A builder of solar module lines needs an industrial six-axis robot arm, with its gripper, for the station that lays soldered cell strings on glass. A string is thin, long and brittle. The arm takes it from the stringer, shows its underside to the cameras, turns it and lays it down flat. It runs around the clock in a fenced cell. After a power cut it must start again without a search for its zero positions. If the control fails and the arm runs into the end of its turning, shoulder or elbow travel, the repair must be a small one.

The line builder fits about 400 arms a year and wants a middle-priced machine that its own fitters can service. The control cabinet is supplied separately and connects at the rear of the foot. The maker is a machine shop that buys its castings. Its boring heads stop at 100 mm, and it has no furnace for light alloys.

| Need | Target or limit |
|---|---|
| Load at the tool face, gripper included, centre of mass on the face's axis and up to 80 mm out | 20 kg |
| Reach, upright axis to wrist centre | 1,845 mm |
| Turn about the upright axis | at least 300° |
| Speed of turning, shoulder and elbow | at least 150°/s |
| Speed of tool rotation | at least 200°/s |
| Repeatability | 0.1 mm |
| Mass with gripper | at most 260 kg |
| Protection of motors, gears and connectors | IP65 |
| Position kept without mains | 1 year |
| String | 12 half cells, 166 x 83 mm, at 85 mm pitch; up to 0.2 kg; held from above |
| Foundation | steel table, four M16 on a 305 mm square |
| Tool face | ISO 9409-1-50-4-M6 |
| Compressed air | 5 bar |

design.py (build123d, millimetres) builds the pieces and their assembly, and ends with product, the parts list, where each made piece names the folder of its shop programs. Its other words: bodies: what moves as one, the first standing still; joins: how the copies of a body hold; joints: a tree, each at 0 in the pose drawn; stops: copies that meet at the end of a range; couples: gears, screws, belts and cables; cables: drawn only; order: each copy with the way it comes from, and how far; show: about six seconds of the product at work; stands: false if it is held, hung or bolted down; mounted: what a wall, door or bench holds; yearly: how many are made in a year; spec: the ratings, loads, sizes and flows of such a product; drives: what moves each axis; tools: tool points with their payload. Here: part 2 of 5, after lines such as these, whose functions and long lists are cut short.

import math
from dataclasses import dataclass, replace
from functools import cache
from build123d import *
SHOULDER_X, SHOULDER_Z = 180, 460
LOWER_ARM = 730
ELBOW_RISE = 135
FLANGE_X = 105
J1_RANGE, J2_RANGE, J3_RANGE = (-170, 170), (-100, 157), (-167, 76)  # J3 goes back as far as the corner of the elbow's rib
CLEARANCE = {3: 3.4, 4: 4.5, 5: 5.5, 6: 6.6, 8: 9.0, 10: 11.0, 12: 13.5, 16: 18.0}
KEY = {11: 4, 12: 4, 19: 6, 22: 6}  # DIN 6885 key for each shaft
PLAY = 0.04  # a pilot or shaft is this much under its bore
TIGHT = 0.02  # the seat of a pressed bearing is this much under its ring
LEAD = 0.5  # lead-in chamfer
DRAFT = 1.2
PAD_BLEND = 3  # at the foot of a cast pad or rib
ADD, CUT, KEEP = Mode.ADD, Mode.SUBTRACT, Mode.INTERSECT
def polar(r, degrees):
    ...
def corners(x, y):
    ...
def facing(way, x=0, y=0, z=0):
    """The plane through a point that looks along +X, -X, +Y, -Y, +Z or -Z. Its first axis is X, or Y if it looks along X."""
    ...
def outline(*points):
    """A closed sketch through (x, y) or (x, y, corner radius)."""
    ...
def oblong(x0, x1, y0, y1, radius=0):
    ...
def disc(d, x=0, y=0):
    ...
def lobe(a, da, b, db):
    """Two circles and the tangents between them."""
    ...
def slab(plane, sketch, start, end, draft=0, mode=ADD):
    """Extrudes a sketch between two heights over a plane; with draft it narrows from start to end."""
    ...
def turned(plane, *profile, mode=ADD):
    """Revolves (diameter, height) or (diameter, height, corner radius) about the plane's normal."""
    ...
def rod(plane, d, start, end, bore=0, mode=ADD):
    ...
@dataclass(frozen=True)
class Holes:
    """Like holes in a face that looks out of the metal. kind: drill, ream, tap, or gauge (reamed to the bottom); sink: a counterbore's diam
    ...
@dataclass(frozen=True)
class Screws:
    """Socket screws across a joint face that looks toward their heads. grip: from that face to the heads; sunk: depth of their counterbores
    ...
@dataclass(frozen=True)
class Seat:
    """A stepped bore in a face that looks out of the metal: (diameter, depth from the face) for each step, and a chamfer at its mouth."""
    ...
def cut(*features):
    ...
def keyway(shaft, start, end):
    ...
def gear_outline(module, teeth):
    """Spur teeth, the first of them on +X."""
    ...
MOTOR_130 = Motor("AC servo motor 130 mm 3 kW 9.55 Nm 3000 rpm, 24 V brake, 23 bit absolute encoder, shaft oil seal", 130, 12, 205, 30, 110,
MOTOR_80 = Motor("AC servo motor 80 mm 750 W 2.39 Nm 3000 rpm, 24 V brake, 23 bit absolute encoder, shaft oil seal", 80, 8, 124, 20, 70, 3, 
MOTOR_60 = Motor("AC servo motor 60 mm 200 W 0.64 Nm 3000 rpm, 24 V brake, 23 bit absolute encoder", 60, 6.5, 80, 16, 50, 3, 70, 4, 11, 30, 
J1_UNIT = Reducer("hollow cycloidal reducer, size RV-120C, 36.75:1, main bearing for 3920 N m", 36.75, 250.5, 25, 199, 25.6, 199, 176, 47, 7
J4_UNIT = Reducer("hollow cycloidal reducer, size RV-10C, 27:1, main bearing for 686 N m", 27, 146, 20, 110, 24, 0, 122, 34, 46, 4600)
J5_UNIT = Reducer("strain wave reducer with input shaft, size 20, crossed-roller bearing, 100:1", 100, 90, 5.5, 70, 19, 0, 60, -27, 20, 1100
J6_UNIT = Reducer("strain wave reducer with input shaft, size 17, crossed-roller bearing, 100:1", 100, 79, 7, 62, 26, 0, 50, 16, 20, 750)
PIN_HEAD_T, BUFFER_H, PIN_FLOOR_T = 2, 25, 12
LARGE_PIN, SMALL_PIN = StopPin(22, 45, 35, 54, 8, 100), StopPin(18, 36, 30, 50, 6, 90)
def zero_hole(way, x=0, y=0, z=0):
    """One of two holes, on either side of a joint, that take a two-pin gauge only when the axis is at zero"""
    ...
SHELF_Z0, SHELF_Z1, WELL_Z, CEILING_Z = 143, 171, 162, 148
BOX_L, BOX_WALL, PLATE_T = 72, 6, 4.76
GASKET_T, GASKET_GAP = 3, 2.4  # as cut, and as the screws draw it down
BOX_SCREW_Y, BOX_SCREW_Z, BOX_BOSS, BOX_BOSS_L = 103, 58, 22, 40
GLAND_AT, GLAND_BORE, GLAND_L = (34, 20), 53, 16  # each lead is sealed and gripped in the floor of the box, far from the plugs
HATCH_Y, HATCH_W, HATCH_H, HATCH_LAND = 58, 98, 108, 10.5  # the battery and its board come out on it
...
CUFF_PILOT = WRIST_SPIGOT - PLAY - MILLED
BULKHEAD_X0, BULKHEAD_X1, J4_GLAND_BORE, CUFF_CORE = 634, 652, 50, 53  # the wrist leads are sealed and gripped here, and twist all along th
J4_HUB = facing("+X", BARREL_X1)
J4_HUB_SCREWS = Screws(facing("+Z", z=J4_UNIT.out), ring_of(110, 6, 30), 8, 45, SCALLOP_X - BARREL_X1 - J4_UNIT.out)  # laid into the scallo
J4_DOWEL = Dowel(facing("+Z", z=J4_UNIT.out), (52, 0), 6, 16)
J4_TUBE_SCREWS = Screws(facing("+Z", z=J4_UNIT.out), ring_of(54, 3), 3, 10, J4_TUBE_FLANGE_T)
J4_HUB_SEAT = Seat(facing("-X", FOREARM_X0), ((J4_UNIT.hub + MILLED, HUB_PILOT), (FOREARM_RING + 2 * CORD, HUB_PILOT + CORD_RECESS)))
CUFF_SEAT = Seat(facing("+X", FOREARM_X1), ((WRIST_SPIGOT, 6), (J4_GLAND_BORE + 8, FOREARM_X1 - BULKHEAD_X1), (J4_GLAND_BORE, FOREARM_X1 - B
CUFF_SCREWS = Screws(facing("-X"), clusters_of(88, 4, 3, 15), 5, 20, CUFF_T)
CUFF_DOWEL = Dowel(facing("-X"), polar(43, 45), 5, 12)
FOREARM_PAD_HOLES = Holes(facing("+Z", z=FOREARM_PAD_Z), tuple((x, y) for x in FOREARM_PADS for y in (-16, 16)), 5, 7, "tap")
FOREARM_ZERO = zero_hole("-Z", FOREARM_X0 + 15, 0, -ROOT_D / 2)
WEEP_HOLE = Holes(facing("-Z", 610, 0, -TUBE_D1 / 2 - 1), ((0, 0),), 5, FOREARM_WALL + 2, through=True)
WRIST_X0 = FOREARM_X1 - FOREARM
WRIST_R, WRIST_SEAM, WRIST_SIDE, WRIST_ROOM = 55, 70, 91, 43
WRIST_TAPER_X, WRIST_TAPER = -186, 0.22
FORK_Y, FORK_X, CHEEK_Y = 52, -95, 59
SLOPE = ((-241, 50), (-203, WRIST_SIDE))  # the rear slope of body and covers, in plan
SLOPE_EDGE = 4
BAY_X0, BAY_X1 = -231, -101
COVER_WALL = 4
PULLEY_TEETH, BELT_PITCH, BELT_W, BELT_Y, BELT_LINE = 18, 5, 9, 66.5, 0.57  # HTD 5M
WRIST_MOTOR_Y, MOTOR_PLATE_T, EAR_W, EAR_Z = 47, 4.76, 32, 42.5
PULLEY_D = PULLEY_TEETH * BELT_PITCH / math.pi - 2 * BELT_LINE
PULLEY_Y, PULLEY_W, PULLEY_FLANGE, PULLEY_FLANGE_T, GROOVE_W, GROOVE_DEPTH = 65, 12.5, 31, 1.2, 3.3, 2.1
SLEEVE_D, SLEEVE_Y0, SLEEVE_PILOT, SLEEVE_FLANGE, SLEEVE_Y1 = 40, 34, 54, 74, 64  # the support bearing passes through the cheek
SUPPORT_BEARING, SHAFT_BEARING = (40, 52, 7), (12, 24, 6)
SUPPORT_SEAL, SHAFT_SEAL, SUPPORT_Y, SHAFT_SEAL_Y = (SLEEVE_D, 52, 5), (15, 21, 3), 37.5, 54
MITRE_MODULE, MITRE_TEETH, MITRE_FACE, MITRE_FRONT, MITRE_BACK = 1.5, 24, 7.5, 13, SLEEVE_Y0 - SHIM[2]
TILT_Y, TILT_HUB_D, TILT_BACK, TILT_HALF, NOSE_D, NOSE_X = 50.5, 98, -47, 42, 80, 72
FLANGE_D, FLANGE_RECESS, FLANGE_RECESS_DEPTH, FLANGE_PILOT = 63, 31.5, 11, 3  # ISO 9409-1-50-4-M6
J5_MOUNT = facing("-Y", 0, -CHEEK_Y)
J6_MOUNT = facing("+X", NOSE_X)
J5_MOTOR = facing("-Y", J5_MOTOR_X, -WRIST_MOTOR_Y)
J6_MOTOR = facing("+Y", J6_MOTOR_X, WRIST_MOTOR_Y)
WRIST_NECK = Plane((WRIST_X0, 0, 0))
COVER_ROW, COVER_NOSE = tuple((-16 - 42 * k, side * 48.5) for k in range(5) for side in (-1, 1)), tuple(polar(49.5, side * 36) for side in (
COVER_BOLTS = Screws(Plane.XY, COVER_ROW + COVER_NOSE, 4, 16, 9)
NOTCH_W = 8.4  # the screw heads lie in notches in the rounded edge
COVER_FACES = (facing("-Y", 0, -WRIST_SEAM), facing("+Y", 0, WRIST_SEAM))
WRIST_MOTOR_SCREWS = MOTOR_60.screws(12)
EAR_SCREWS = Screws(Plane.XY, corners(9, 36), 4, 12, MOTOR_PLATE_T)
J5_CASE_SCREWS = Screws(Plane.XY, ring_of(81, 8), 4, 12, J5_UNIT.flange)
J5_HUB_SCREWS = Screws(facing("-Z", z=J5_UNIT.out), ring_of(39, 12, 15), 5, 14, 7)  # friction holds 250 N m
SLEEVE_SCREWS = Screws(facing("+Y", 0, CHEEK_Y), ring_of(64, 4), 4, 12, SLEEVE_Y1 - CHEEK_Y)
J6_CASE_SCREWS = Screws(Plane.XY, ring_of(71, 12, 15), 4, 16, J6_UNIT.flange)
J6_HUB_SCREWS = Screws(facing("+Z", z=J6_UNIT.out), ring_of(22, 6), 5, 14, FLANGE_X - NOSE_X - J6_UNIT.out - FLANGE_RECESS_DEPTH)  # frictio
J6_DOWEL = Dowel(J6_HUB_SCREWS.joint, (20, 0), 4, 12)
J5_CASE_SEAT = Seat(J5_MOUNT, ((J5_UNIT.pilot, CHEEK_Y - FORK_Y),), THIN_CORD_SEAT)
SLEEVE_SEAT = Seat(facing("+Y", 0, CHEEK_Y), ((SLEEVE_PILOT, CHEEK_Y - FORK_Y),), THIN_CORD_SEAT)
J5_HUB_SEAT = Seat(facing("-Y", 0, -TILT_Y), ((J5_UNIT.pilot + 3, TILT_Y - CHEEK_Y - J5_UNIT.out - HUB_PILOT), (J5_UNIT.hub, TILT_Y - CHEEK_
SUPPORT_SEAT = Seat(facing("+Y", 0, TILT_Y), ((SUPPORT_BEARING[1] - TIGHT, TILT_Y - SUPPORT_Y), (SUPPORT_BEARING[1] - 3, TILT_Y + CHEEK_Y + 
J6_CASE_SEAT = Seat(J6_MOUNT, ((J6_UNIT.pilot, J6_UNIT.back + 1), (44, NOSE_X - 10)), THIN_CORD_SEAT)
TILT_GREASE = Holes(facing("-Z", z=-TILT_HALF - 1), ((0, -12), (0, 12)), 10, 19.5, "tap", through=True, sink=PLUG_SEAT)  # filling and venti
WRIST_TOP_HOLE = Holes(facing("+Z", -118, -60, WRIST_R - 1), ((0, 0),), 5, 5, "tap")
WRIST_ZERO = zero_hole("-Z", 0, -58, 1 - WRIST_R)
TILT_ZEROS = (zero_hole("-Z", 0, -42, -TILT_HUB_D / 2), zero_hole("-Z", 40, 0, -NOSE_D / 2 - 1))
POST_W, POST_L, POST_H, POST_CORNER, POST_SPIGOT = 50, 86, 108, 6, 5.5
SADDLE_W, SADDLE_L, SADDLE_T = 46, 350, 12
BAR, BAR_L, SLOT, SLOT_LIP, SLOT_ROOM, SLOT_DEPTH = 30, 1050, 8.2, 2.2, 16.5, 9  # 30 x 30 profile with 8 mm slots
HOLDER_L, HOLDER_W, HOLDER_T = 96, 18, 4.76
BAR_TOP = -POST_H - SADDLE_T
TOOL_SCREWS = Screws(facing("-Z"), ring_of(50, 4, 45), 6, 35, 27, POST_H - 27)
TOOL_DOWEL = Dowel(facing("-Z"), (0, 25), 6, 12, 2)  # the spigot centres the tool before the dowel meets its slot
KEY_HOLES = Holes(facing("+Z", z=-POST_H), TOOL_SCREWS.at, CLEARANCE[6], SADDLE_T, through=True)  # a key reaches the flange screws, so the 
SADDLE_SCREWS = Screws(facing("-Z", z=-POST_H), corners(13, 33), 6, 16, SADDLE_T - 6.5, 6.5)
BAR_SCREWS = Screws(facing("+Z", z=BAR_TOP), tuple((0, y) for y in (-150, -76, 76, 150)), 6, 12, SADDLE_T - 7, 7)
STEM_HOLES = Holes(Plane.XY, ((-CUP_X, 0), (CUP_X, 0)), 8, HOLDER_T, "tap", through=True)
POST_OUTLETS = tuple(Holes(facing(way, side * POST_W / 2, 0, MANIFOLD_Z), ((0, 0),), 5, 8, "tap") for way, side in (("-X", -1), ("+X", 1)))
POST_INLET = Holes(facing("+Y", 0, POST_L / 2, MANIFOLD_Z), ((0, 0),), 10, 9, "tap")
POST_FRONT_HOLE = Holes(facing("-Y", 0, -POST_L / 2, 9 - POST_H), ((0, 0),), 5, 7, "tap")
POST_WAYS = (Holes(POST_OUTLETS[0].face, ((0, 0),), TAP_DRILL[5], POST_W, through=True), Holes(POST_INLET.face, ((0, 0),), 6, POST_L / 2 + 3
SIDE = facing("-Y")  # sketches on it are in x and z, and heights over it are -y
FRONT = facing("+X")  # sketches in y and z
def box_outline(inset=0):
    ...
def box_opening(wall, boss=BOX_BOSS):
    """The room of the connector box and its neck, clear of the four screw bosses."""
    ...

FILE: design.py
@cache
def box_body():
    with BuildPart() as body:
        slab(Plane.XY, box_outline(), 0, BOX_L, 1)
    return body.part


@cache
def box_room():
    with BuildPart() as room:
        slab(Plane.XY, box_opening(BOX_WALL + 1, BOX_BOSS_L), BOX_WALL, BOX_L)
        turned(facing("+Z", *GLAND_AT), (0, 0), (GLAND_BORE + 22, 0), (GLAND_BORE + 14, GLAND_L, 2), (0, GLAND_L), mode=CUT)
        fillet(room.edges().group_by(Axis.Z)[0], 2.5)
    return room.part


BOX_HOLES = replace(BOX_SCREWS, joint=Plane.XY).clear
GLAND_SEAT = Seat(facing("+Z", *GLAND_AT, GLAND_L), ((GLAND_BORE, GLAND_L),), 0)


def make_connector_box():
    with BuildPart() as box:
        add(box_body())
        add(box_room(), mode=CUT)
        cut(BOX_HOLES, PLATE_SCREWS.tapped, GLAND_SEAT)
    return box.part


def sector(inner, outer, start, end):
    with BuildSketch(mode=Mode.PRIVATE) as sketch:
        with BuildLine():
            for d in (inner, outer):
                CenterArc((0, 0), d / 2, start, end - start)
            for angle in (start, end):
                Line(polar(inner / 2, angle), polar(outer / 2, angle))
        make_face()
    return sketch.sketch


def lug_on_boss(flange, boss, ds, arcs, face, way, tip, root):
    """A stop lug with a radial face, a crest and a sloping back. It grows from the boss behind a reducer's flange, and stands clear of the reducer before it."""
    (inner, outer), (crest, foot) = ds, (face + way * arc for arc in arcs)
    plan = outline((0, 0), (*polar(outer / 2, face), 2), (*polar(outer / 2, crest), 10), polar(inner / 2 + 3, foot))
    slab(flange, plan - disc(inner), root, tip)
    slab(flange, plan - disc(boss - 4), root, -4)


def motor_pad(motor, margin=2):
    half = motor.square / 2 + margin
    return oblong(-half, half, -half, half, motor.square / 8)


@cache
def turret_body():
    shoulder = facing("+Y", SHOULDER_X, 0, SHOULDER_Z)
    with BuildPart() as tray:
        turned(Plane.XY, (0, DECK_Z0), (DECK_D, DECK_Z0), (DECK_D, DECK_Z1, DECK_EDGE), (0, DECK_Z1))
        # a high wall on the motor side, and the duct at the rear; the side that the lower arm sweeps is open
        slab(Plane.XY, sector(DECK_D - 2 * TRAY_WALL, DECK_D, TRAY_ANGLE, J1_MOTOR_ANGLE), DECK_Z0, TRAY_Z)
        slab(Plane.XY, sector(HOUSE_D - 10, DECK_D, DUCT_ANGLES[0] - 8, DUCT_ANGLES[1]), DECK_Z0, DUCT_Z)
        slab(Plane.XY, sector(HOUSE_D - 10, DECK_D - 24, DUCT_ANGLES[0] + 3, DUCT_ANGLES[1] - 3), DECK_Z1, DUCT_Z, mode=CUT)
    with BuildPart() as pedestal:
        slab(SIDE, outline((28, DECK_Z1 - 5), (160, DECK_Z1 - 5), (178, 296, 60), (268, 397), (SHOULDER_X, SHOULDER_Z), (75, 486)), 4 - BOSS_Y1, -4 - BOSS_Y0)
        fillet(pedestal.edges().filter_by(Axis.Y, reverse=True), 6)
        for pocket in (outline((56, 298, 6), (100, 298, 6), (118, 352, 6), (73, 398, 6)), outline((118, 256, 6), (148, 256, 6), (163, 303, 30), (196, 340, 4), (137, 346, 6))):
            slab(SIDE, pocket, -BOSS_Y0, 14, mode=CUT)
    with BuildPart() as nose:
        foot, top = (w / 2 for w in NOSE_LUG_WS)
        slab(FRONT, outline((-foot, DECK_Z0), (foot, DECK_Z0), (foot, J1_PIN_Z, 60), (top, TRAY_Z, 60), (top - 8, NOSE_LUG_Z), (8 - top, NOSE_LUG_Z), (-top, TRAY_Z, 60), (-foot, J1_PIN_Z, 60)), 140, NOSE_LUG_X)
        fillet(nose.edges().group_by(Axis.X)[-1].filter_by(Axis.Y, reverse=True), 10)
    with BuildPart() as body:
        add(tray.part)
        turned(Plane.XY, (0, J1_MOUNT.origin.Z), (252, J1_MOUNT.origin.Z), (254, DECK_Z0 + 2), (250, DECK_Z1), (HOUSE_D + 4, DECK_Z1, 8), (HOUSE_D, HOUSE_Z, 14), (0, HOUSE_Z))
        rod(Plane.XY, 106, HOUSE_Z - 5, PAD_Z)
        slab(J1_MOTOR, motor_pad(MOTOR_130), 0, PAD_Z - DECK_Z0 - 4)
        add(pedestal.part)
        turned(shoulder, (0, BOSS_Y0), (BOSS_D, BOSS_Y0), (BOSS_D, BOSS_Y1, 8), (BOSS_D - 24, BOSS_Y1, 2), (BOSS_D - 30, BOSS_FLOOR_Y), (0, BOSS_FLOOR_Y))
        slab(J2_MOTOR, motor_pad(MOTOR_130), 0, BOSS_MOTOR_Y)
        for x, y in BOSS_EAR_HOLES.at:
            slab(BOSS_EAR_HOLES.face, lobe((x, y), 18, (x * 0.7, y) if abs(x) > abs(y) else (x, y * 0.7), 18), 0, -8)
        # gussets: a broad one to the tray wall, a slim one to the deck
        slab(FRONT, outline((0, DECK_Z1 - 2), (122, DECK_Z1 - 2), (122, TRAY_Z - 2), (0, 362)), 88, 104)
        slab(FRONT, outline((-50, DECK_Z1 - 2), (-88, DECK_Z1 - 2), (-88, DECK_Z1 + 6), (-50, 338)), 112, 126)
        slab(FRONT, outline((-95, DECK_Z1 - 2), (-158, DECK_Z1 - 2), (-158, DECK_Z1 + 5), (-95, HOUSE_Z - 16)), 8, 40)
        slab(facing("+Z", SHOULDER_X, -28, SHOULDER_Z + BOSS_D / 2), oblong(-CROWN_L / 2, CROWN_L / 2, -CROWN_L / 2, CROWN_L / 2, 4), -6, CROWN_H)
        # the lug that carries J1's stop pin, and the two that J2's pin meets
        add(nose.part)
        slab(J1_PIN, oblong(-PIN_ROOM_W / 2, PIN_ROOM_W / 2, -PIN_ROOM_L / 2, PIN_ROOM_L / 2, 16), 0, J1_PIN_Z - DECK_Z0, mode=CUT)
        for angle, way in zip(LARGE_PIN.lug_faces(J2_RANGE, J2_PIN_R), (1, -1)):
            lug_on_boss(J2_MOUNT, BOSS_D, J2_LUG_DS, J2_LUG_ARCS, 90 - angle, way, BOSS_Y0 - J2_LUG_Y, BOSS_Y0 + 6)
        rod(facing("+Z", *EYE_AT), EYE_BOSS, DECK_Z1 - 2, TRAY_Z)
        rod(facing("+Z", *SLING_AT), EYE_BOSS + 4, DECK_Z1 - 2, SLING_Z + 3)
        for x in SIDE_PADS_X:
            slab(SIDE, lobe((x, 238), 22, (x, 278), 22), -SIDE_PAD_Y, -150)
        slab(TURRET_GUIDE, oblong(-GUIDE_W / 2, GUIDE_W / 2, -44, 2, 5), 0, DECK_Z1 - GUIDE_PAD_Z - 2)
        rod(J2_GREASE.face, 22, -12, 0)
    return body.part


@cache
def turret_room():
    """The gear chamber of J1 and the grease chamber of J2."""
    with BuildPart() as room:
        turned(Plane.XY, (0, J1_MOUNT.origin.Z), (184, J1_MOUNT.origin.Z), (180, J1_BEARING_Z - 2, 6), (0, J1_BEARING_Z - 2))
        rod(J1_MOTOR, 58, 0, PAD_Z - DECK_Z1 + 1)
        turned(J2_MOUNT, (0, 0), (172, 0), (170, -J2_CHAMBER, 8), (104, -J2_CHAMBER), (103, BOSS_Y0 - BOSS_MOTOR_Y), (0, BOSS_Y0 - BOSS_MOTOR_Y))
    return room.part


def make_turret():
    with BuildPart() as turret:
        add(turret_body())
        add(turret_room(), mode=CUT)
        cut(J1_CASE_SEAT, J1_BEARING_SEAT, J1_SEAL_SEAT, J1_MOTOR_SEAT, J2_CASE_SEAT, J2_MOTOR_SEAT)
        cut(J1_CASE_SCREWS.on(J1_MOUNT).tapped, J2_CASE_SCREWS.on(J2_MOUNT).tapped, BIG_MOTOR_SCREWS.on(J1_MOTOR).tapped, BIG_MOTOR_SCREWS.on(J2_MOTOR).tapped)
        cut(COVER_SCREWS.tapped, EYE_HOLE, GUIDE_SCREWS.on(TURRET_GUIDE).tapped, SIDE_PAD_HOLES, BOSS_EAR_HOLES, TOOLING_HOLES, J1_GREASE, J2_GREASE)
        cut(SLING_SEAT, SLING_HOLE, LARGE_PIN.seat_in(J1_PIN), LARGE_PIN.screw.on(J1_PIN).tapped, *TURRET_ZEROS)
    return turret.part


def arm_plan(inset=0):
    """The lower arm from the side: a hub, a waist and a head, joined by tangents."""
    hub, head, half = ARM_HUB_D / 2 - inset, ARM_HEAD_D / 2 - inset, ARM_HALF - inset
    low, high = polar(hub, 10), Vector(polar(head, -1.5)) + Vector(0, LOWER_ARM)
    knee = low[1] + (low[0] - half) / math.tan(math.radians(10))
    waist = high.Y - (high.X - half) / math.tan(math.radians(1.5))
    with BuildSketch(mode=Mode.PRIVATE) as sketch:
        with BuildLine():
            for side in (-1, 1):
                FilletPolyline((side * low[0], low[1]), (side * half, knee), (side * half, waist), (side * high.X, high.Y), radius=900 + inset)
            ThreePointArc(low, (0, -hub), (-low[0], low[1]))
            ThreePointArc(high, (0, LOWER_ARM + head), (-high.X, high.Y))
        make_face()
    return sketch.sketch


def arm_back(inset=0):
    """All that lies outside the lower arm's outer face, seen from the front."""
    out, head, heel = ARM_OUT + inset, ARM_HEAD_Y + inset, ARM_HEEL_Y + inset
    return outline((-260, -150), (heel, -150), (heel, -42, 40), (out, 42, 40), (out, 545, 200), (head, 700, 200), (head, 850), (-260, 850))


@cache
def arm_body():
    with BuildPart() as body:
        slab(SIDE, arm_plan(), -ARM_PARTING, 5 - ARM_OUT, DRAFT)
        slab(FRONT, arm_back(), -150, 150, mode=CUT)
        fillet(body.edges().filter_by(lambda e: e.bounding_box().max.Y < ARM_PARTING - 1), 9)
        slab(SIDE, arm_plan(), -ARM_PARTING, -ARM_IN, DRAFT)
        fillet(body.edges().group_by(Axis.Y)[-1], 7)
        slab(SIDE, disc(ARM_HUB_D + 3), -ARM_PARTING, -J2_HUB_SEAT.face.origin.Y, DRAFT)
        slab(SIDE, disc(ARM_HEAD_D + 3, 0, LOWER_ARM), -ARM_PARTING, -J3_HUB_SEAT.face.origin.Y, DRAFT)
        turned(SIDE, (0, -ARM_POCKET_Y), (ARM_POCKET_D, -ARM_POCKET_Y, 5), (ARM_POCKET_D + 6, 10 - ARM_OUT), (0, 10 - ARM_OUT), mode=CUT)
        turned(facing("-Y", z=LOWER_ARM), (0, -ARM_RECESS_Y), (ARM_RECESS_D, -ARM_RECESS_Y, 4), (ARM_RECESS_D + 8, 15 - ARM_HEAD_Y), (0, 15 - ARM_HEAD_Y), mode=CUT)
        for z in ARM_PADS:
            slab(SIDE, lobe((-20, z), 18, (20, z), 18), -ARM_OUT - 3, ARM_PAD_H - ARM_OUT, 5)
            fillet(body.edges(Select.NEW), PAD_BLEND)
        slab(SIDE, oblong(-26, 26, J2_PIN_R - 40, J2_PIN_R, 8), 2 - ARM_IN, -ARM_IN - 4, 5)
        slab(J2_PIN, oblong(-32, 32, -24, 16.5, 8), ARM_IN - 2 - J2_PIN.origin.Y, 0, 4)
        slab(J3_PIN, oblong(-42, 26, -16, 28, 8), ARM_IN - 2 - J3_PIN_Y, 0, 2)
        for side in (-1, 1):
            for end in (-ARM_IN + 5, 152):
                slab(facing("-Y", side * SIDE_LUG_AT[0], 0, SIDE_LUG_AT[1]), oblong(-4, 4, -SIDE_LUG_L / 2, SIDE_LUG_L / 2, 3).rotate(Axis.Z, side * 10), -ARM_PARTING, end, 3)
        slab(SIDE, oblong(-28, 28, LOWER_ARM - 118, LOWER_ARM - 62, 8), 2 - ARM_IN, -ARM_IN - 4, 5)
        slab(USER_PAD_HOLES.face, lobe(USER_PAD_HOLES.at[0], 20, USER_PAD_HOLES.at[1], 20), -6, 0, 5)
    return body.part


@cache
def arm_room():
    """The box section, which the harness enters at the shoulder and leaves by the window under the head."""
    with BuildPart() as room:
        slab(SIDE, arm_plan(ARM_WALL + 1), ARM_WALL - ARM_IN, -ARM_OUT)
        slab(FRONT, arm_back(ARM_WALL), -150, 150, mode=CUT)
        slab(SIDE, outline((-150, -150), (150, -150), (150, 125), (64, 125, 6), (58, 55), (-46, 55), (-50, 125, 12), (-150, 125)), 0, 250, mode=CUT)
        slab(SIDE, outline((-42, 672, 10), (0, 662, 60), (42, 672, 10), (53, 655, 12), (34, 546, 26), (-34, 546, 26), (-53, 655, 12)), 150, 5 - ARM_OUT)
        slab(SIDE, lobe((0, LOWER_ARM), 132, (0, LOWER_ARM + 60), 170), 0, 250, mode=CUT)
        slab(SIDE, oblong(-100, 100, LOWER_ARM - 52, LOWER_ARM + 10), 0, 250, mode=CUT)
        rod(SIDE, ARM_POCKET_D, 0, -ARM_POCKET_Y, mode=CUT)  # the pocket's floor bears all twelve screw heads
        for stop, face in ARM_PINS:
            rod(face, stop.boss_d, 0, -stop.seat - PIN_FLOOR_T, mode=CUT)
        slab(J2_PIN, oblong(-90, 0, -J2_PIN_RIB / 2, J2_PIN_RIB / 2), 0, -LARGE_PIN.seat, mode=CUT)
        slab(FRONT, outline((0, 570), (ARM_IN - ARM_WALL, 570), (ARM_IN - 2 * ARM_WALL, 600), (ARM_IN - 2 * ARM_WALL, LOWER_ARM), (0, LOWER_ARM)), -150, 150, mode=CUT)  # twice the wall under J3's dog
        for z in ARM_CORE_HOLES:
            rod(facing("-Y", z=z), ARM_CORE_HOLE_D, -ARM_IN, 15 - ARM_IN)
    return room.part


def make_lower_arm():
    with BuildPart() as arm:
        add(arm_body())
        add(arm_room(), mode=CUT)
        cut(J2_HUB_SEAT, J2_HUB_SCREWS.on(J2_HUB).clear, J3_HUB_SEAT, J3_HUB_SCREWS.on(J3_HUB).clear)
        J2_DOWEL.on(J2_HUB).cut_slot()
        J3_DOWEL.on(J3_HUB).cut_slot()
        cut(ARM_PAD_HOLES, ARM_TOOLING_HOLES, HUB_PORT, HEAD_PORT, USER_PAD_HOLES, *(STRAP_SCREWS.on(guide).tapped_through(ARM_PAD_H + ARM_WALL + 1) for guide in ARM_GUIDES))
        cut(*(stop.seat_in(face) for stop, face in ARM_PINS), *ARM_PIN_TAPS, *ARM_ZEROS)
    return arm.part

@cache
def elbow_body():
    """A356-T6. The web's highest stress is 53 MPa with J1, J2 and J3 all speeding the full load up, 73 at J1's peak torque, and about 190 while a stop pin folds."""
    roll = facing("+X", 0, 0, ELBOW_RISE)
    with BuildPart() as web:
        neck = (*WEB_KNEE, 50), (WEB_X1, 76, 12), (WEB_X1, ELBOW_RISE, 6), (BARREL_X0 + 20, ELBOW_RISE, 6), (J4_MOTOR_X, WEB_TOP, 26)
        slab(SIDE, outline((0, 0), WEB_FOOT, *neck, (50, WEB_TOP, 8), (40, RIB_Z, 10), (*polar(RIB_Z + 4, RIB_FACE), 5)), -WEB_Y0, -WEDGE[1][1])
        slab(Plane.XY, outline((-40, WEB_Y0), (-40, ELBOW_RIM_Y), *((*p, 20) for p in WEDGE), (BARREL_X1, ELBOW_RIM_Y), (BARREL_X1, WEB_Y0)), -60, 150, mode=KEEP)
        fillet(web.edges().filter_by(Axis.Y, reverse=True).filter_by(Axis.Z, reverse=True) + web.edges().group_by(Axis.Y)[0], WEB_EDGE)
        slab(SIDE, outline((-40, 68), (52, WEB_TOP), (52, 120), (-40, 120)), 0, -RIB_Y, mode=CUT)  # behind the rib
        slab(SIDE, outline((0, 0), polar(130, WEB_FACE), polar(130, -60)), -WEB_Y0, -RIB_Y, mode=CUT)  # the way of J3's pin
    with BuildPart() as body:
        turned(facing("+Y"), (0, J3_MOUNT_Y), (ELBOW_BOSS_D, J3_MOUNT_Y), (ELBOW_BOSS_D + 2, ELBOW_RIM_Y, 4), (0, ELBOW_RIM_Y))
        turned(roll, (0, BARREL_X0), (BARREL_D - 2, BARREL_X0, 6), (BARREL_D, BARREL_X1), (0, BARREL_X1))
        add(web.part)
        fillet(body.edges(Select.NEW).filter_by(lambda e: e.center().X > J4_MOTOR_X or e.center().Y < RIB_Y - 1), WEB_BLEND)
        rod(facing("+Y"), ELBOW_BOSS_D - 14, ELBOW_MOTOR_Y, 0, mode=CUT)
        turned(roll, (0, J4_MOTOR_X), (52, J4_MOTOR_X), (56, BARREL_X0 + 2), (0, BARREL_X0 + 2))
        slab(J4_MOTOR, motor_pad(MOTOR_80), 0, 28)
        turned(J4_MOTOR, (0, 20), (80, 20), (78, 58, 10), (0, 58))
        for x in ELBOW_PADS:
            slab(Plane.XY, lobe((x, -14), 15, (x, 26), 15), ELBOW_RISE + 58, ELBOW_PAD_Z)
            fillet(body.edges(Select.NEW), PAD_BLEND)
        slab(EJECTOR_SCREWS.joint, lobe(EJECTOR_SCREWS.at[0], 14, EJECTOR_SCREWS.at[1], 14), 0, -27)
        for port in (VENT_HOLE, J3_GREASE, J4_GREASE):
            rod(port.face, 22, -10, 0)
    return body.part


@cache
def elbow_room():
    """The grease chambers of J3 and of the J4 gear pair."""
    with BuildPart() as room:
        turned(J3_MOUNT, (0, 0), (106, 0), (104, -J3_CHAMBER, 3), (89, -J3_CHAMBER), (89, J3_MOUNT_Y - ELBOW_MOTOR_Y), (0, J3_MOUNT_Y - ELBOW_MOTOR_Y))
        turned(J4_MOUNT, (0, 0), (J4_CHAMBER_D + 2, 0), (J4_CHAMBER_D, -J4_CHAMBER, 4), (0, -J4_CHAMBER))
        turned(J4_MOTOR, (0, 0), (J4_WELL_D, 0), (J4_WELL_D, 49, 4), (0, 49))
    return room.part


def make_elbow_housing():
    with BuildPart() as elbow:
        add(elbow_body())
        add(elbow_room(), mode=CUT)
        cut(J3_CASE_SEAT, J3_MOTOR_SEAT, J4_CASE_SEAT, J4_MOTOR_SEAT, J4_SEAL_SEAT)
        cut(J3_CASE_SCREWS.on(J3_MOUNT).tapped, J3_MOTOR_SCREWS.on(J3_MOTOR).tapped, J4_CASE_SCREWS.on(J4_MOUNT).tapped, J4_MOTOR_SCREWS.on(J4_MOTOR).tapped)
        cut(ELBOW_PAD_HOLES, EJECTOR_SCREWS.tapped, STRAP_SCREWS.on(ELBOW_GUIDE).tapped, VENT_HOLE, WEB_PLUG, J3_GREASE, J4_GREASE, J3_VENT, RECESS_HOLES, J4_PAD_HOLE, *ELBOW_ZEROS)
    return elbow.part


def forearm_d(x):
    """Outside diameter of the forearm's slim part."""
    return TUBE_D0 + (TUBE_D1 - TUBE_D0) * (x - 362) / (644 - 362)


def scallop_floor(angle, r):
    return Plane((0, *polar(r, angle)), x_dir=(1, 0, 0), z_dir=(0, *polar(1, angle)))


# The seats of the screw heads, and the room to lay the screws in, are milled: angles, floor, (x0, x1, y0, y1) and corner radius.
ROOT_SCALLOPS = (range(30, 360, 60), SCALLOP_R, (SCALLOP_X, 385, -SCALLOP_W / 2, SCALLOP_W / 2), 8)
CUFF_SCALLOPS = (range(0, 360, 90), CUFF_SCALLOP_R, (636, FOREARM_X1 - CUFF_T, -CUFF_SCALLOP_W / 2, CUFF_SCALLOP_W / 2), 4)


@cache
def forearm_body(stock=0, skin=0):
    """As cast, it has stock in the scallops, and a skin outside that keeps their edges full."""
    cuff = FOREARM_X1 - CUFF_T
    with BuildPart() as body:
        side = ((ROOT_D, FOREARM_X0), (ROOT_D - 4, 257, 80), (TUBE_D0, 362, 300), (TUBE_D1, 644, 40), (CUFF_D, cuff + 2, 8), (CUFF_D, FOREARM_X1))
        turned(FRONT, (0, FOREARM_X0), *((d + 2 * skin, *rest) for d, *rest in side), (0, FOREARM_X1))
        for angles, floor, (x0, x1, y0, y1), corner in (ROOT_SCALLOPS, CUFF_SCALLOPS):
            for angle in angles:
                slab(scallop_floor(angle, floor), oblong(x0 + stock, x1 - stock, y0 + stock, y1 - stock, corner), stock, 30, mode=CUT)
        for x in FOREARM_PADS:
            slab(Plane.XY, lobe((x, -16), 15, (x, 16), 15), 28, FOREARM_PAD_Z, 3)
            fillet(body.edges(Select.NEW), PAD_BLEND)
    return body.part


@cache
def forearm_room():
    wall = 2 * FOREARM_WALL
    with BuildPart() as room:
        turned(FRONT, (0, FOREARM_X0), (84, FOREARM_X0), (82, 345, 100), (TUBE_D0 - wall, 362, 100), (forearm_d(BULKHEAD_X0) - wall, BULKHEAD_X0 - 14, 10),
               (J4_GLAND_BORE - 5, BULKHEAD_X0 + 2), (J4_GLAND_BORE - 5, BULKHEAD_X1 + 2), (CUFF_CORE, BULKHEAD_X1 + 3), (CUFF_CORE, FOREARM_X1), (0, FOREARM_X1))
    return room.part


FOREARM_CUFF = Plane((FOREARM_X1, 0, 0))


def make_forearm():
    """A356-T6, which bears the heads of the screws at root and cuff"""
    with BuildPart() as forearm:
        add(forearm_body())
        add(forearm_room(), mode=CUT)
        cut(J4_HUB_SEAT, J4_HUB_SCREWS.on(J4_HUB).clear, CUFF_SEAT, CUFF_SCREWS.on(FOREARM_CUFF).clear, CUFF_DOWEL.on(FOREARM_CUFF).above, FOREARM_PAD_HOLES, FOREARM_ZERO, WEEP_HOLE)
        J4_DOWEL.on(J4_HUB).cut_slot()
    return forearm.part


def wrist_outline(inset=0, rear=WRIST_X0 + 4):
    """Wrist and covers from the side: round about J5, tapering to the neck."""
    r = WRIST_R - inset
    narrow = r - WRIST_TAPER * (WRIST_TAPER_X - rear)
    with BuildSketch(mode=Mode.PRIVATE) as sketch:
        with BuildLine():
            for side in (-1, 1):
                FilletPolyline((0, side * r), (WRIST_TAPER_X, side * r), (rear, side * narrow), radius=60)
            Line((rear, narrow), (rear, -narrow))
            ThreePointArc((0, r), (r, 0), (0, -r))
        make_face()
    return sketch.sketch


def slope_x(y):
    (x0, y0), (x1, y1) = SLOPE
    return x0 + (x1 - x0) * (y - y0) / (y1 - y0)


def scoop(grown=0):
    """Room over and under the fork's root for the flange at the ends of J5."""
    for side in (-1, 1):
        turned(Plane((FORK_X, 0, side * 86), x_dir=(0, 1, 0), z_dir=(1, 0, side * -0.36)), (0, -80), (88 + 2 * grown, -80), (88 + 2 * grown, 30), (0, 30), mode=CUT)


@cache
def wrist_body():
    with BuildPart() as body:
        for side in (-1, 1):
            slab(SIDE, wrist_outline(), 0, side * WRIST_SEAM, 1)
            slab(SIDE, oblong(-188, -154, WRIST_R - 8, WRIST_R + 1.5), 0, side * 20, 1)  # pad for the rating plate
        for side in (-1, 1):
            slab(Plane.XY, outline((slope_x(30), side * 30), (slope_x(100), side * 100), (-280, side * 100), (-280, side * 30)), -70, 70, mode=CUT)
            fillet(body.edges(Select.NEW).filter_by(Axis.Z, reverse=True), SLOPE_EDGE)
        turned(FRONT, (0, WRIST_X0 - 5), (WRIST_SPIGOT - 1.2, WRIST_X0 - 5), (CUFF_PILOT, WRIST_X0 - 4.4), (CUFF_PILOT, WRIST_X0), (CUFF_D, WRIST_X0), (CUFF_D, -238), (CUFF_D - 18, -226), (0, -226))
        slab(Plane.XY, oblong(FORK_X, 80, -FORK_Y, FORK_Y, 8), -70, 70, mode=CUT)
        scoop()
    return body.part


@cache
def wrist_room():
    """The bay of the two motors, with lugs for their plates, and the way in from the forearm."""
    with BuildPart() as room:
        slab(Plane.XY, outline((BAY_X0, -51), (slope_x(WRIST_SEAM) + 7, -64), (slope_x(WRIST_SEAM) + 7, -WRIST_SEAM), (BAY_X1, -WRIST_SEAM), (BAY_X1, WRIST_SEAM), (slope_x(WRIST_SEAM) + 7, WRIST_SEAM), (slope_x(WRIST_SEAM) + 7, 64), (BAY_X0, 51)), -WRIST_ROOM, WRIST_ROOM)
        for side in (-1, 1):
            slab(SIDE, outline((-212.5, side * WRIST_ROOM), (BAY_X0 - 1, side * (WRIST_ROOM - 4)), (BAY_X0 - 1, side * 50), (-212.5, side * 50)), -80, 80, mode=CUT)
        scoop(5)
        for motor in (J5_MOTOR, J6_MOTOR):
            for side in (-1, 1):
                slab(motor, oblong(-EAR_W / 2, EAR_W / 2, side * 31.5, side * 50, 3), 0, -15, mode=CUT)
        turned(FRONT, (0, WRIST_X0 - 5), (56, WRIST_X0 - 5), (56, WRIST_X0 + 2), (74, BAY_X0 + 1), (0, BAY_X0 + 1))
    return room.part


def belt_way():
    """The pocket in each cheek, for the belt and a flange."""
    with BuildSketch(mode=Mode.PRIVATE) as sketch:
        add(oblong(BAY_X1 - 12, 0, -WRIST_ROOM + 3, WRIST_ROOM - 3))
        Circle(J5_UNIT.outer / 2 + 1)
    return sketch.sketch


def make_wrist_body():
    """A356-T6, for the short threads in neck and cheeks"""
    with BuildPart() as wrist:
        add(wrist_body())
        add(wrist_room(), mode=CUT)
        for face in COVER_FACES:
            slab(face, belt_way(), 0, CHEEK_Y - WRIST_SEAM, mode=CUT)
            cut(COVER_BOLTS.on(face).tapped)
        cut(J5_CASE_SEAT, J5_CASE_SCREWS.on(J5_MOUNT).tapped_through(CHEEK_Y - FORK_Y), SLEEVE_SEAT, SLEEVE_SCREWS.tapped_through(CHEEK_Y - FORK_Y))
        cut(*(replace(EAR_SCREWS, joint=motor).tapped for motor in (J5_MOTOR, J6_MOTOR)), CUFF_SCREWS.on(WRIST_NECK).tapped, CUFF_DOWEL.on(WRIST_NECK).below, WRIST_TOP_HOLE, WRIST_ZERO)
    return wrist.part


def cover_shell(wall):
    """A wrist cover, or with wall its hollow, which clears the J6 pulley by 5 at the end of the motor's slots. Its joint face is z = 0."""
    with BuildPart(mode=Mode.PRIVATE) as shell:
        slab(Plane.XY, wrist_outline(1.3 + wall, slope_x(WRIST_SEAM) + wall), 0, WRIST_SIDE - WRIST_SEAM - wall, 3)
        fillet(shell.edges().group_by(Axis.Z)[-1], 12 - wall)
    return shell.part


@cache
def cover_casting():
    with BuildPart() as hollow:
        add(cover_shell(COVER_WALL))
        for x, y in COVER_BOLTS.at:
            turned(facing("+Z", x, y), (0, -1), (13, -1), (15, 20), (0, 20), mode=CUT)
    with BuildPart() as cover:
        add(cover_shell(0))
        add(hollow.part, mode=CUT)
    return cover.part


def cover_notches():
    return [*(((x, y), (x, y + math.copysign(11, y))) for x, y in COVER_ROW), *(((x, y), (1.22 * x, 1.22 * y)) for x, y in COVER_NOSE)]


def make_wrist_cover():
    with BuildPart() as cover:
        add(cover_casting())
        for seat, beyond in cover_notches():
            slab(Plane.XY, lobe(seat, NOTCH_W, beyond, NOTCH_W), COVER_BOLTS.grip, WRIST_SIDE - WRIST_SEAM, mode=CUT)
        cut(COVER_BOLTS.clear)
    return cover.part


@cache
def tilt_body():
    with BuildPart() as body:
        for side in (-1, 1):
            slab(SIDE, outline((TILT_BACK, -30, 4), (TILT_BACK + 13, -TILT_HALF, 4), (30, -TILT_HALF, 8), (30, TILT_HALF, 8), (TILT_BACK + 13, TILT_HALF, 4), (TILT_BACK, 30, 4)), 0, side * (TILT_Y - 2), DRAFT)
            slab(SIDE, disc(TILT_HUB_D), side * (TILT_Y - 18), side * TILT_Y, DRAFT)
        turned(FRONT, (0, 10), (NOSE_D + 2, 10), (NOSE_D, NOSE_X), (0, NOSE_X))
        slab(TILT_GREASE.face, lobe(TILT_GREASE.at[0], 20, TILT_GREASE.at[1], 20), 0, -6)
    return body.part


def make_tilt_housing():
    """A356-T6, which bears the heads of the J5 output screws"""
    with BuildPart() as tilt:
        add(tilt_body())
        cut(J5_HUB_SEAT, SUPPORT_SEAT, J6_CASE_SEAT, J5_HUB_SCREWS.on(J5_MOUNT).clear, J6_CASE_SCREWS.on(J6_MOUNT).tapped, TILT_GREASE, *TILT_ZEROS)
    return tilt.part


# ================================================================ turned and geared pieces
def tube_profile(d, bore, flange, thickness, length, pilot=0, pilot_l=0):
    end = thickness + pilot_l
    root = [(pilot - PLAY, thickness), (pilot - PLAY, end - 2), (pilot - 1.5, end)] * (pilot > 0)
    return (bore + 2, 0), (flange, 0), (flange, thickness), *root, (d - PLAY, end), (d - PLAY, length - 2), (d - 1.5, length), (bore + 2, length), (bore, length - 1), (bore, 1)


def pinion_profile(motor, module, teeth, width, hub):
    start, end, tip = motor.shoulder, motor.reach + 0.5, module * (teeth + 2)
    bore = motor.shaft
    return (bore + 1, start), (hub, start), (hub, end - width), (tip, end - width), (tip, end), (bore + 1, end), (bore, end - LEAD), (bore, start + LEAD)


def pulley_profile(hub, hub_d):
    bore = MOTOR_60.shaft
    return (bore + 0.6, -hub), (hub_d, -hub), (hub_d, 0), (PULLEY_FLANGE, 0), (PULLEY_FLANGE, PULLEY_FLANGE_T), (PULLEY_D, PULLEY_FLANGE_T), (PULLEY_D, PULLEY_W), (bore, PULLEY_W), (bore, 0.3 - hub)


J1_TUBE = tube_profile(TUBE_D, TUBE_BORE, TUBE_FLANGE, TUBE_FLANGE_T, TUBE_TOP - SHELF_Z0 + TUBE_FLANGE_T, J1_UNIT.bore, SHELF_Z1 - SHELF_Z0)
J4_TUBE = tube_profile(J4_TUBE_D, J4_TUBE_BORE, J4_TUBE_FLANGE, J4_TUBE_FLANGE_T, BARREL_X1 + J4_UNIT.out + J4_TUBE_FLANGE_T - J4_MOTOR_X + 4)
J1_PINION = pinion_profile(MOTOR_130, J1_MODULE, J1_PINION_TEETH, J1_PINION_W, 36)
J4_PINION = pinion_profile(MOTOR_80, J4_MODULE, J4_PINION_TEETH, J4_PINION_W, 32)
J1_JOURNAL, J1_JOURNAL_D = J1_BEARING_Z - J1_GEAR_Z, J1_BEARING[0] + TIGHT / 2  # k5
J1_GEAR = ((J1_SLEEVE_SPIGOT + 1, 0), (J1_MODULE * (J1_GEAR_TEETH + 2), 0), (J1_MODULE * (J1_GEAR_TEETH + 2), J1_GEAR_W), (75, J1_GEAR_W), (75, J1_JOURNAL), (J1_JOURNAL_D, J1_JOURNAL), (J1_JOURNAL_D, J1_JOURNAL + J1_BEARING[2] - LEAD),
           (J1_BEARING[0] - 1, J1_JOURNAL + J1_BEARING[2]), (J1_SLEEVE_BORE, J1_JOURNAL + J1_BEARING[2]), (J1_SLEEVE_BORE, 5), (J1_SLEEVE_SPIGOT, 5), (J1_SLEEVE_SPIGOT, LEAD))
J4_GEAR = ((J4_SLEEVE_SPIGOT + 1, 0), (J4_MODULE * (J4_GEAR_TEETH + 2), 0), (J4_MODULE * (J4_GEAR_TEETH + 2), J4_GEAR_W), (J4_SLEEVE_SPIGOT, J4_GEAR_W), (J4_SLEEVE_SPIGOT, LEAD))
MOTOR_PULLEY = pulley_profile(PULLEY_Y - WRIST_MOTOR_Y - MOTOR_60.shoulder, 22)
DRIVEN_PULLEY = pulley_profile(PULLEY_Y - SLEEVE_Y1, 17)
SLEEVE_BORE = SHAFT_BEARING[1] - TIGHT / 2  # a small bearing in steel takes less
SLEEVE_JOURNAL = SLEEVE_D - PLAY / 2  # g6 and no shoulder: the support bearing floats, and the reducer alone locates the tilt housing
SHAFT_SEATS = SLEEVE_Y0 + SHAFT_BEARING[2], SLEEVE_Y1 - SHAFT_BEARING[2]
FLOAT_BORE, FLOAT_FLOOR = SHAFT_BEARING[1] + PLAY / 2, SHAFT_SEATS[1] - 0.2  # G7: the bearing at the pulley floats, and the one at the gear locates the cross shaft
SLEEVE = ((SHAFT_BEARING[1] + 1, SLEEVE_Y0), (SLEEVE_D - 1.5, SLEEVE_Y0), (SLEEVE_JOURNAL, SLEEVE_Y0 + 1.5), (SLEEVE_JOURNAL, FORK_Y),
          (SLEEVE_PILOT - 1, FORK_Y), (SLEEVE_PILOT - PLAY, FORK_Y + LEAD), (SLEEVE_PILOT - PLAY, CHEEK_Y), (SLEEVE_FLANGE, CHEEK_Y), (SLEEVE_FLANGE, SLEEVE_Y1),
          (SHAFT_BEARING[1] + 1, SLEEVE_Y1), (FLOAT_BORE, SLEEVE_Y1 - LEAD), (FLOAT_BORE, FLOAT_FLOOR), (SHAFT_SEAL[1] + 0.6, FLOAT_FLOOR), (SHAFT_SEAL[1], FLOAT_FLOOR - 0.3), (SHAFT_SEAL[1], SHAFT_SEATS[0]), (SLEEVE_BORE, SHAFT_SEATS[0]), (SLEEVE_BORE, SLEEVE_Y0 + LEAD))
SHAFT_Y0, SHAFT_Y1 = MITRE_FRONT + 0.5, PULLEY_Y + PULLEY_W - 0.5
CROSS_SHAFT = ((0, SHAFT_Y0), (11.2, SHAFT_Y0), (12 - PLAY, SHAFT_Y0 + 0.4), (12 - PLAY, SLEEVE_Y0 - 0.5), (12, SLEEVE_Y0), (12, SHAFT_SEATS[0]), (SHAFT_SEAL[0], SHAFT_SEATS[0]), (SHAFT_SEAL[0], SHAFT_SEATS[1] - 1),
               (SHAFT_SEAL[0] - 0.8, SHAFT_SEATS[1]), (12, SHAFT_SEATS[1]), (12, SLEEVE_Y1 - 0.3), (11 - PLAY, SLEEVE_Y1 - 0.3), (11 - PLAY, SHAFT_Y1 - 0.4), (10.2, SHAFT_Y1), (0, SHAFT_Y1))
SHAFT_KEYS = ((12, 27), (11, 70.5))  # diameter and middle of each key seat
KEY_L, KEY_SEAT = 10, 2.5
SHAFT_ENDS = (Holes(facing("-Z", z=SHAFT_Y0), ((0, 0),), 4, 8, "tap"), Holes(facing("+Z", z=SHAFT_Y1), ((0, 0),), 4, 8, "tap"))
FLANGE_Z1 = FLANGE_X - NOSE_X
TOOL_FLANGE = ((J6_UNIT.hub + 1, J6_UNIT.out - FLANGE_PILOT), (FLANGE_D, J6_UNIT.out - FLANGE_PILOT), (FLANGE_D, FLANGE_Z1 - LEAD), (FLANGE_D - 1, FLANGE_Z1), (FLANGE_RECESS + 1, FLANGE_Z1), (FLANGE_RECESS, FLANGE_Z1 - LEAD),
               (FLANGE_RECESS, FLANGE_Z1 - FLANGE_RECESS_DEPTH), (12, FLANGE_Z1 - FLANGE_RECESS_DEPTH), (12, J6_UNIT.out), (J6_UNIT.hub, J6_UNIT.out), (J6_UNIT.hub, J6_UNIT.out - FLANGE_PILOT + LEAD))
TOOL_ON_FLANGE = facing("-Z", z=FLANGE_Z1)
J1_TUBE_HOLES = Holes(facing("-Z"), TUBE_SCREWS.at, CLEARANCE[TUBE_SCREWS.size], TUBE_FLANGE_T, through=True)
J4_TUBE_HOLES = Holes(facing("-Z"), J4_TUBE_SCREWS.at, CLEARANCE[J4_TUBE_SCREWS.size], J4_TUBE_FLANGE_T, through=True)
SLEEVE_HOLES = replace(SLEEVE_SCREWS, joint=facing("+Z", z=CHEEK_Y)).clear
FLANGE_ZERO = zero_hole("-X", -FLANGE_D / 2, 0, FLANGE_Z1 - 8)


def stop_pin(stop):
    with BuildPart() as part:
        turned(Plane.XY, *stop.profile)
    return part.part


def make_stop_pin():
    return stop_pin(LARGE_PIN)


def make_j3_stop_pin():
    return stop_pin(SMALL_PIN)


def bush_grooves(profile, bore):
    """Cuts the groove behind each mouth of a cable tube."""
    for mouth in (Plane.XY, facing("-Z", z=max(h for _, h in profile))):
        rod(mouth, bore + 2 * BUSH_GROOVE_DEPTH, BUSH_GROOVE_AT, BUSH_GROOVE_AT + BUSH_GROOVE_W, mode=CUT)


def make_j1_cable_tube():
    with BuildPart() as tube:
        turned(Plane.XY, *J1_TUBE)
        bush_grooves(J1_TUBE, TUBE_BORE)
        cut(J1_TUBE_HOLES)
    return tube.part


def make_j4_cable_tube():
    with BuildPart() as tube:
        turned(Plane.XY, *J4_TUBE)
        bush_grooves(J4_TUBE, J4_TUBE_BORE)
        cut(J4_TUBE_HOLES)
    return tube.part


def toothed(profile, module, teeth, start, end):
    """A gear blank whose rim, between two heights, has its teeth."""
    root = module * (teeth - 3)
    slab(Plane.XY, gear_outline(module, teeth), start, end)
    rod(Plane.XY, root - 1, start, end, mode=CUT)
    turned(Plane.XY, *((min(d, root), h) for d, h in profile))


def make_j1_pinion():
    with BuildPart() as pinion:
        toothed(J1_PINION, J1_MODULE, J1_PINION_TEETH, J1_PINION[2][1], J1_PINION[4][1])
        keyway(MOTOR_130.shaft, 0, 60)
    return pinion.part


def make_j4_pinion():
    with BuildPart() as pinion:
        toothed(J4_PINION, J4_MODULE, J4_PINION_TEETH, J4_PINION[2][1], J4_PINION[4][1])
        keyway(MOTOR_80.shaft, 0, 40)
    return pinion.part


def make_j1_centre_gear():
    with BuildPart() as gear:
        toothed(J1_GEAR, J1_MODULE, J1_GEAR_TEETH, 0, J1_GEAR_W)
        cut(J1_GEAR_SCREWS.clear)
    return gear.part


def make_j4_gear():
    with BuildPart() as gear:
        toothed(J4_GEAR, J4_MODULE, J4_GEAR_TEETH, 0, J4_GEAR_W)
        cut(J4_GEAR_SCREWS.clear)
    return gear.part


def pulley(profile):
    with BuildPart() as wheel:
        turned(Plane.XY, *profile)
        with BuildSketch(Plane.XY.offset(PULLEY_FLANGE_T)), PolarLocations(PULLEY_D / 2 - GROOVE_DEPTH + 4, PULLEY_TEETH):
            SlotOverall(8, GROOVE_W)
        extrude(amount=PULLEY_W, mode=CUT)
        keyway(MOTOR_60.shaft, -20, 20)
    return wheel.part


def make_motor_pulley():
    return pulley(MOTOR_PULLEY)


def make_driven_pulley():
    return pulley(DRIVEN_PULLEY)


def make_support_sleeve():
    with BuildPart() as sleeve:
        turned(Plane.XY, *SLEEVE)
        cut(SLEEVE_HOLES)
    return sleeve.part


def key_floor(d, middle):
    return Plane((d / 2 - KEY_SEAT, 0, middle), x_dir=(0, 0, 1), z_dir=(1, 0, 0))


def key_outline(play=0):
    reach = (KEY_L - KEY[12]) / 2
    return lobe((-reach, 0), KEY[12] - play, (reach, 0), KEY[12] - play)


def make_cross_shaft():
    with BuildPart() as shaft:
        turned(Plane.XY, *CROSS_SHAFT)
        for d, middle in SHAFT_KEYS:
            slab(key_floor(d, middle), key_outline(), 0, 4, mode=CUT)
        cut(*SHAFT_ENDS)
    return shaft.part


def make_tool_flange():
    with BuildPart() as flange:
        turned(Plane.XY, *TOOL_FLANGE)
        cut(J6_HUB_SCREWS.clear, TOOL_SCREWS.on(TOOL_ON_FLANGE).tapped, TOOL_DOWEL.on(TOOL_ON_FLANGE).below, FLANGE_ZERO)
        J6_DOWEL.cut_slot()
    return flange.part


# ================================================================ milled, sawn and sheet pieces
def stop_outline():
    return oblong(-STOP_L / 2, STOP_L / 2, -STOP_W / 2, STOP_W / 2, STOP_R)


STOP_HOLES = replace(STOP_SCREWS, joint=Plane.XY).clear


def make_stop_block():
    with BuildPart() as block:
        slab(Plane.XY, stop_outline(), 0, STOP_FOOT_T)
        slab(Plane.XY, oblong(-STOP_L / 2, STOP_L / 2, -TOOTH_W / 2, TOOTH_W / 2), STOP_FOOT_T, STOP_H)
        cut(STOP_HOLES)
    return block.part


def post_outline():
    x, y, c = POST_W / 2, POST_L / 2, POST_CORNER
    return outline((x, y - c), (x - c, y), (c - x, y), (-x, y - c), (-x, c - y), (c - x, -y), (x - c, -y), (x, c - y))

def make_tool_post():
    with BuildPart() as post:
        slab(Plane.XY, post_outline(), 0, -POST_H)
        turned(Plane.XY, (0, 0), (FLANGE_RECESS - PLAY, 0), (FLANGE_RECESS - PLAY, POST_SPIGOT - LEAD), (FLANGE_RECESS - PLAY - 2 * LEAD, POST_SPIGOT), (0, POST_SPIGOT))
        TOOL_DOWEL.cut_slot()
        cut(TOOL_SCREWS.clear, SADDLE_SCREWS.tapped, POST_INLET, *POST_OUTLETS, *POST_WAYS, POST_FRONT_HOLE)
    return post.part


def saddle_outline():
    return oblong(-SADDLE_W / 2, SADDLE_W / 2, -SADDLE_L / 2, SADDLE_L / 2, 4)


def make_saddle():
    with BuildPart() as saddle:
        slab(Plane.XY, saddle_outline(), -POST_H, BAR_TOP)
        cut(SADDLE_SCREWS.clear, BAR_SCREWS.clear, KEY_HOLES)
    return saddle.part


def bar_points():
    half = BAR / 2
    slot = [(half, SLOT / 2), (half - SLOT_LIP, SLOT / 2), (half - SLOT_LIP, SLOT_ROOM / 2), (half - 4.7, SLOT_ROOM / 2), (half - SLOT_DEPTH, SLOT / 2)]
    side = [(half, 1 - half), *((u, -v) for u, v in slot), *reversed(slot), (half, half - 1)]
    return [tuple(Vector(p).rotate(Axis.Z, 90 * k))[:2] for k in range(4) for p in side]


BAR_CORE = 6.8


def make_bar():
    with BuildPart() as bar:
        slab(SIDE, outline(*bar_points()), -BAR_L / 2, BAR_L / 2)
        rod(SIDE, BAR_CORE, -BAR_L / 2, BAR_L / 2, mode=CUT)
    return bar.part


def make_cup_holder():
    with BuildPart() as holder:
        slab(Plane.XY, oblong(-HOLDER_L / 2, HOLDER_L / 2, -HOLDER_W / 2, HOLDER_W / 2, 4), 0, -HOLDER_T)
        cut(STEM_HOLES, Holes(Plane.XY, ((0, 0),), CLEARANCE[6], HOLDER_T, through=True))
    return holder.part


PLATE_TAPS = (POWER_PLUG_SCREWS.tapped_through(PLATE_T), ENCODER_PLUG_SCREWS.tapped_through(PLATE_T), HATCH_SCREWS.tapped_through(PLATE_T), PLATE_EARTH.tapped_through(PLATE_T))
HATCH_HOLES = (Holes(Plane.XY, BOARD_POSTS, 4.2, PLATE_T, through=True), BATTERY_SCREWS.tapped_through(PLATE_T), Holes(Plane.XY, HATCH_SCREWS.at, CLEARANCE[HATCH_SCREWS.size], PLATE_T, through=True))


def hatch_outline(inset=0):
    return oblong(inset - HATCH_W / 2, HATCH_W / 2 - inset, inset - HATCH_H / 2, HATCH_H / 2 - inset, 4)


def make_connector_plate():
    with BuildPart() as plate:
        slab(Plane.XY, box_outline(1.3), 0, -PLATE_T)
        slab(facing("+Z", POWER_PLUG_Y), oblong(-17.5, 17.5, -33, 33, 3), 0, -PLATE_T, mode=CUT)
        rod(facing("+Z", *ENCODER_PLUG_AT), 22, 0, -PLATE_T, mode=CUT)
        rod(facing("+Z", *AIR_PORT_AT), BULKHEAD_D + 0.5, 0, -PLATE_T, mode=CUT)
        slab(HATCH_SCREWS.joint, hatch_outline(HATCH_LAND), 0, -PLATE_T, mode=CUT)
        cut(Holes(Plane.XY, PLATE_SCREWS.at, CLEARANCE[PLATE_SCREWS.size], PLATE_T, through=True), *PLATE_TAPS)
    return plate.part


def make_battery_hatch():
    with BuildPart() as hatch:
        slab(Plane.XY, hatch_outline(), 0, -PLATE_T)
        cut(*HATCH_HOLES)
    return hatch.part


def make_hatch_gasket():
    with BuildPart() as gasket:
        slab(Plane.XY, hatch_outline(), 0, GASKET_T)
        slab(Plane.XY, hatch_outline(HATCH_LAND), 0, GASKET_T, mode=CUT)
        cut(Holes(facing("+Z", z=GASKET_T), HATCH_SCREWS.at, CLEARANCE[HATCH_SCREWS.size], GASKET_T, through=True))
    return gasket.part


def make_box_gasket():
    with BuildPart() as gasket:
        slab(Plane.XY, box_outline(1.3), 0, GASKET_T)
        slab(Plane.XY, box_opening(BOX_WALL + 1, BOX_BOSS_L), 0, GASKET_T, mode=CUT)
        cut(Holes(facing("+Z", z=GASKET_T), PLATE_SCREWS.at, CLEARANCE[PLATE_SCREWS.size], GASKET_T, through=True))
    return gasket.part


def make_turret_cover():
    with BuildPart() as cover:
        slab(Plane.XY, sector(HOUSE_D + 26, DECK_D + 2, DUCT_ANGLES[0] + 2, DUCT_ANGLES[1]), DUCT_Z, DUCT_Z + COVER_T)
        slab(J1_MOTOR, motor_pad(MOTOR_130, 4), 0, PAD_Z - DECK_Z1, mode=CUT)
        cut(COVER_SCREWS.clear)
    return cover.part


MOTOR_PLATE_TAPS = Holes(facing("-Z"), WRIST_MOTOR_SCREWS.at, WRIST_MOTOR_SCREWS.size, MOTOR_PLATE_T, "tap", through=True)


def make_motor_plate():
    half, ear = MOTOR_60.square / 2, EAR_W / 2 + 1
    side = [(half, half, 2), (ear, half, 2), (ear, EAR_Z, 2), (-ear, EAR_Z, 2), (-ear, half, 2), (-half, half, 2)]
    with BuildPart() as plate:
        slab(Plane.XY, outline(*side, *((-x, -y, r) for x, y, r in side)), 0, MOTOR_PLATE_T)
        rod(Plane.XY, MOTOR_60.pilot + 0.2, 0, MOTOR_PLATE_T, mode=CUT)
        for x, y in EAR_SCREWS.at:  # slots to tension the belt
            slab(Plane.XY, lobe((x - 2, y), 4.8, (x + 2, y), 4.8), 0, MOTOR_PLATE_T, mode=CUT)
        cut(MOTOR_PLATE_TAPS)
    return plate.part


GUIDE_WASHER_T = 1.9


def make_belt_guide():
    with BuildPart() as washer:
        rod(Plane.XY, PULLEY_FLANGE, 0, GUIDE_WASHER_T, CLEARANCE[4])
    return washer.part


@dataclass(frozen=True)
class Strap:
    """A strip that is screwed down on z = 0 and bent up once. Along Y: where its foot ends and its bend begins; then the bend, and the tongue."""

    width: float
    heel: float
    toe: float
    angle: float
    tongue: float
    tongue_w: float
    screws: Screws
    tie: float  # how far along the tongue the harness is tied
    skew: float = 0  # the harness crosses the tongue at this angle
    outside: bool = True  # it lies on the tongue's outer face

    @property
    def way(self):
        return math.copysign(1, self.toe - self.heel)

    @property
    def tongue_plane(self):
        """On the tongue's inner face where the bend ends, Y along the tongue."""
        inward = Vector(0, 0, 1).rotate(Axis((0, 0, 0), (self.way, 0, 0)), self.angle)
        return Plane(Vector(0, self.toe, STRAP_T + STRAP_R) - STRAP_R * inward, x_dir=(self.way, 0, 0), z_dir=inward)

    @property
    def tie_place(self):
        return self.tongue_plane.location * Pos(0, self.tie) * Rot(0, 0, -self.skew) * (Pos(0, 0, -STRAP_T) * Rot(0, 180, 0) if self.outside else Pos())

    @property
    def slots(self):
        """The tie passes through a wide tongue, and round a narrow one."""
        sides = (-1, 1) if self.tongue_w > TONGUE_W else ()
        return [Pos(0, self.tie) * Rot(0, 0, -self.skew) * Pos(side * (TONGUE_W / 2 + 2), 0) * oblong(-2.2, 2.2, -5, 5, 1) for side in sides]

    def build(self):
        with BuildPart() as strap:
            slab(Plane.XY, outline((-self.width / 2, self.toe), (-self.width / 2, self.heel, 3), (self.width / 2, self.heel, 3), (self.width / 2, self.toe)), 0, STRAP_T)
            root = facing("-Y", 0, self.toe) * oblong(-self.tongue_w / 2, self.tongue_w / 2, 0, STRAP_T)
            revolve(root.faces()[0], Axis((0, self.toe, STRAP_T + STRAP_R), (self.way, 0, 0)), self.angle)
            half = self.tongue_w / 2
            slab(self.tongue_plane, outline((-half, 0), (half, 0), (half, self.tongue, 3), (-half, self.tongue, 3)), 0, -STRAP_T)
            for slot in self.slots:
                slab(self.tongue_plane, slot, 0, -STRAP_T, mode=CUT)
            cut(self.screws.clear)
        return strap.part


TURRET_STRAP = Strap(GUIDE_W, -44, -4, 90, GUIDE_H - 10, GUIDE_W, GUIDE_SCREWS, 34, 45)
SHOULDER_STRAP = Strap(54, 10, -40, STRAP_BEND, 72, 54, STRAP_SCREWS, 58)
WINDOW_STRAP = Strap(48, 9, -30, 45, 26, TONGUE_W, STRAP_SCREWS, 16)
SHORT_STRAP = Strap(48, 9, -14, STRAP_BEND, 30, TONGUE_W, STRAP_SCREWS, 16, outside=False)


def make_turret_strap():
    return TURRET_STRAP.build()


def make_shoulder_strap():
    return SHOULDER_STRAP.build()


def make_window_strap():
    return WINDOW_STRAP.build()


def make_short_strap():
    return SHORT_STRAP.build()


def make_battery_board():
    with BuildPart() as board:
        slab(Plane.XY, oblong(-BOARD_L / 2, BOARD_L / 2, -BOARD_W / 2, BOARD_W / 2), 0, BOARD_T)
        cut(Holes(facing("+Z", z=BOARD_T), corners(*BOARD_HOLES), BOARD_HOLE_D, BOARD_T, through=True))
    return board.part


# ================================================================ moulded pieces
def lead_ring(circle, start, leads):
    """(diameter, x, y) of leads on a circle, with even webs between them."""
    web = (math.pi * circle - sum(leads)) / len(leads)
    return [(d, *polar(circle / 2, start + math.degrees((sum(leads[:k]) + d / 2 + k * web) / (circle / 2)))) for k, d in enumerate(leads)]
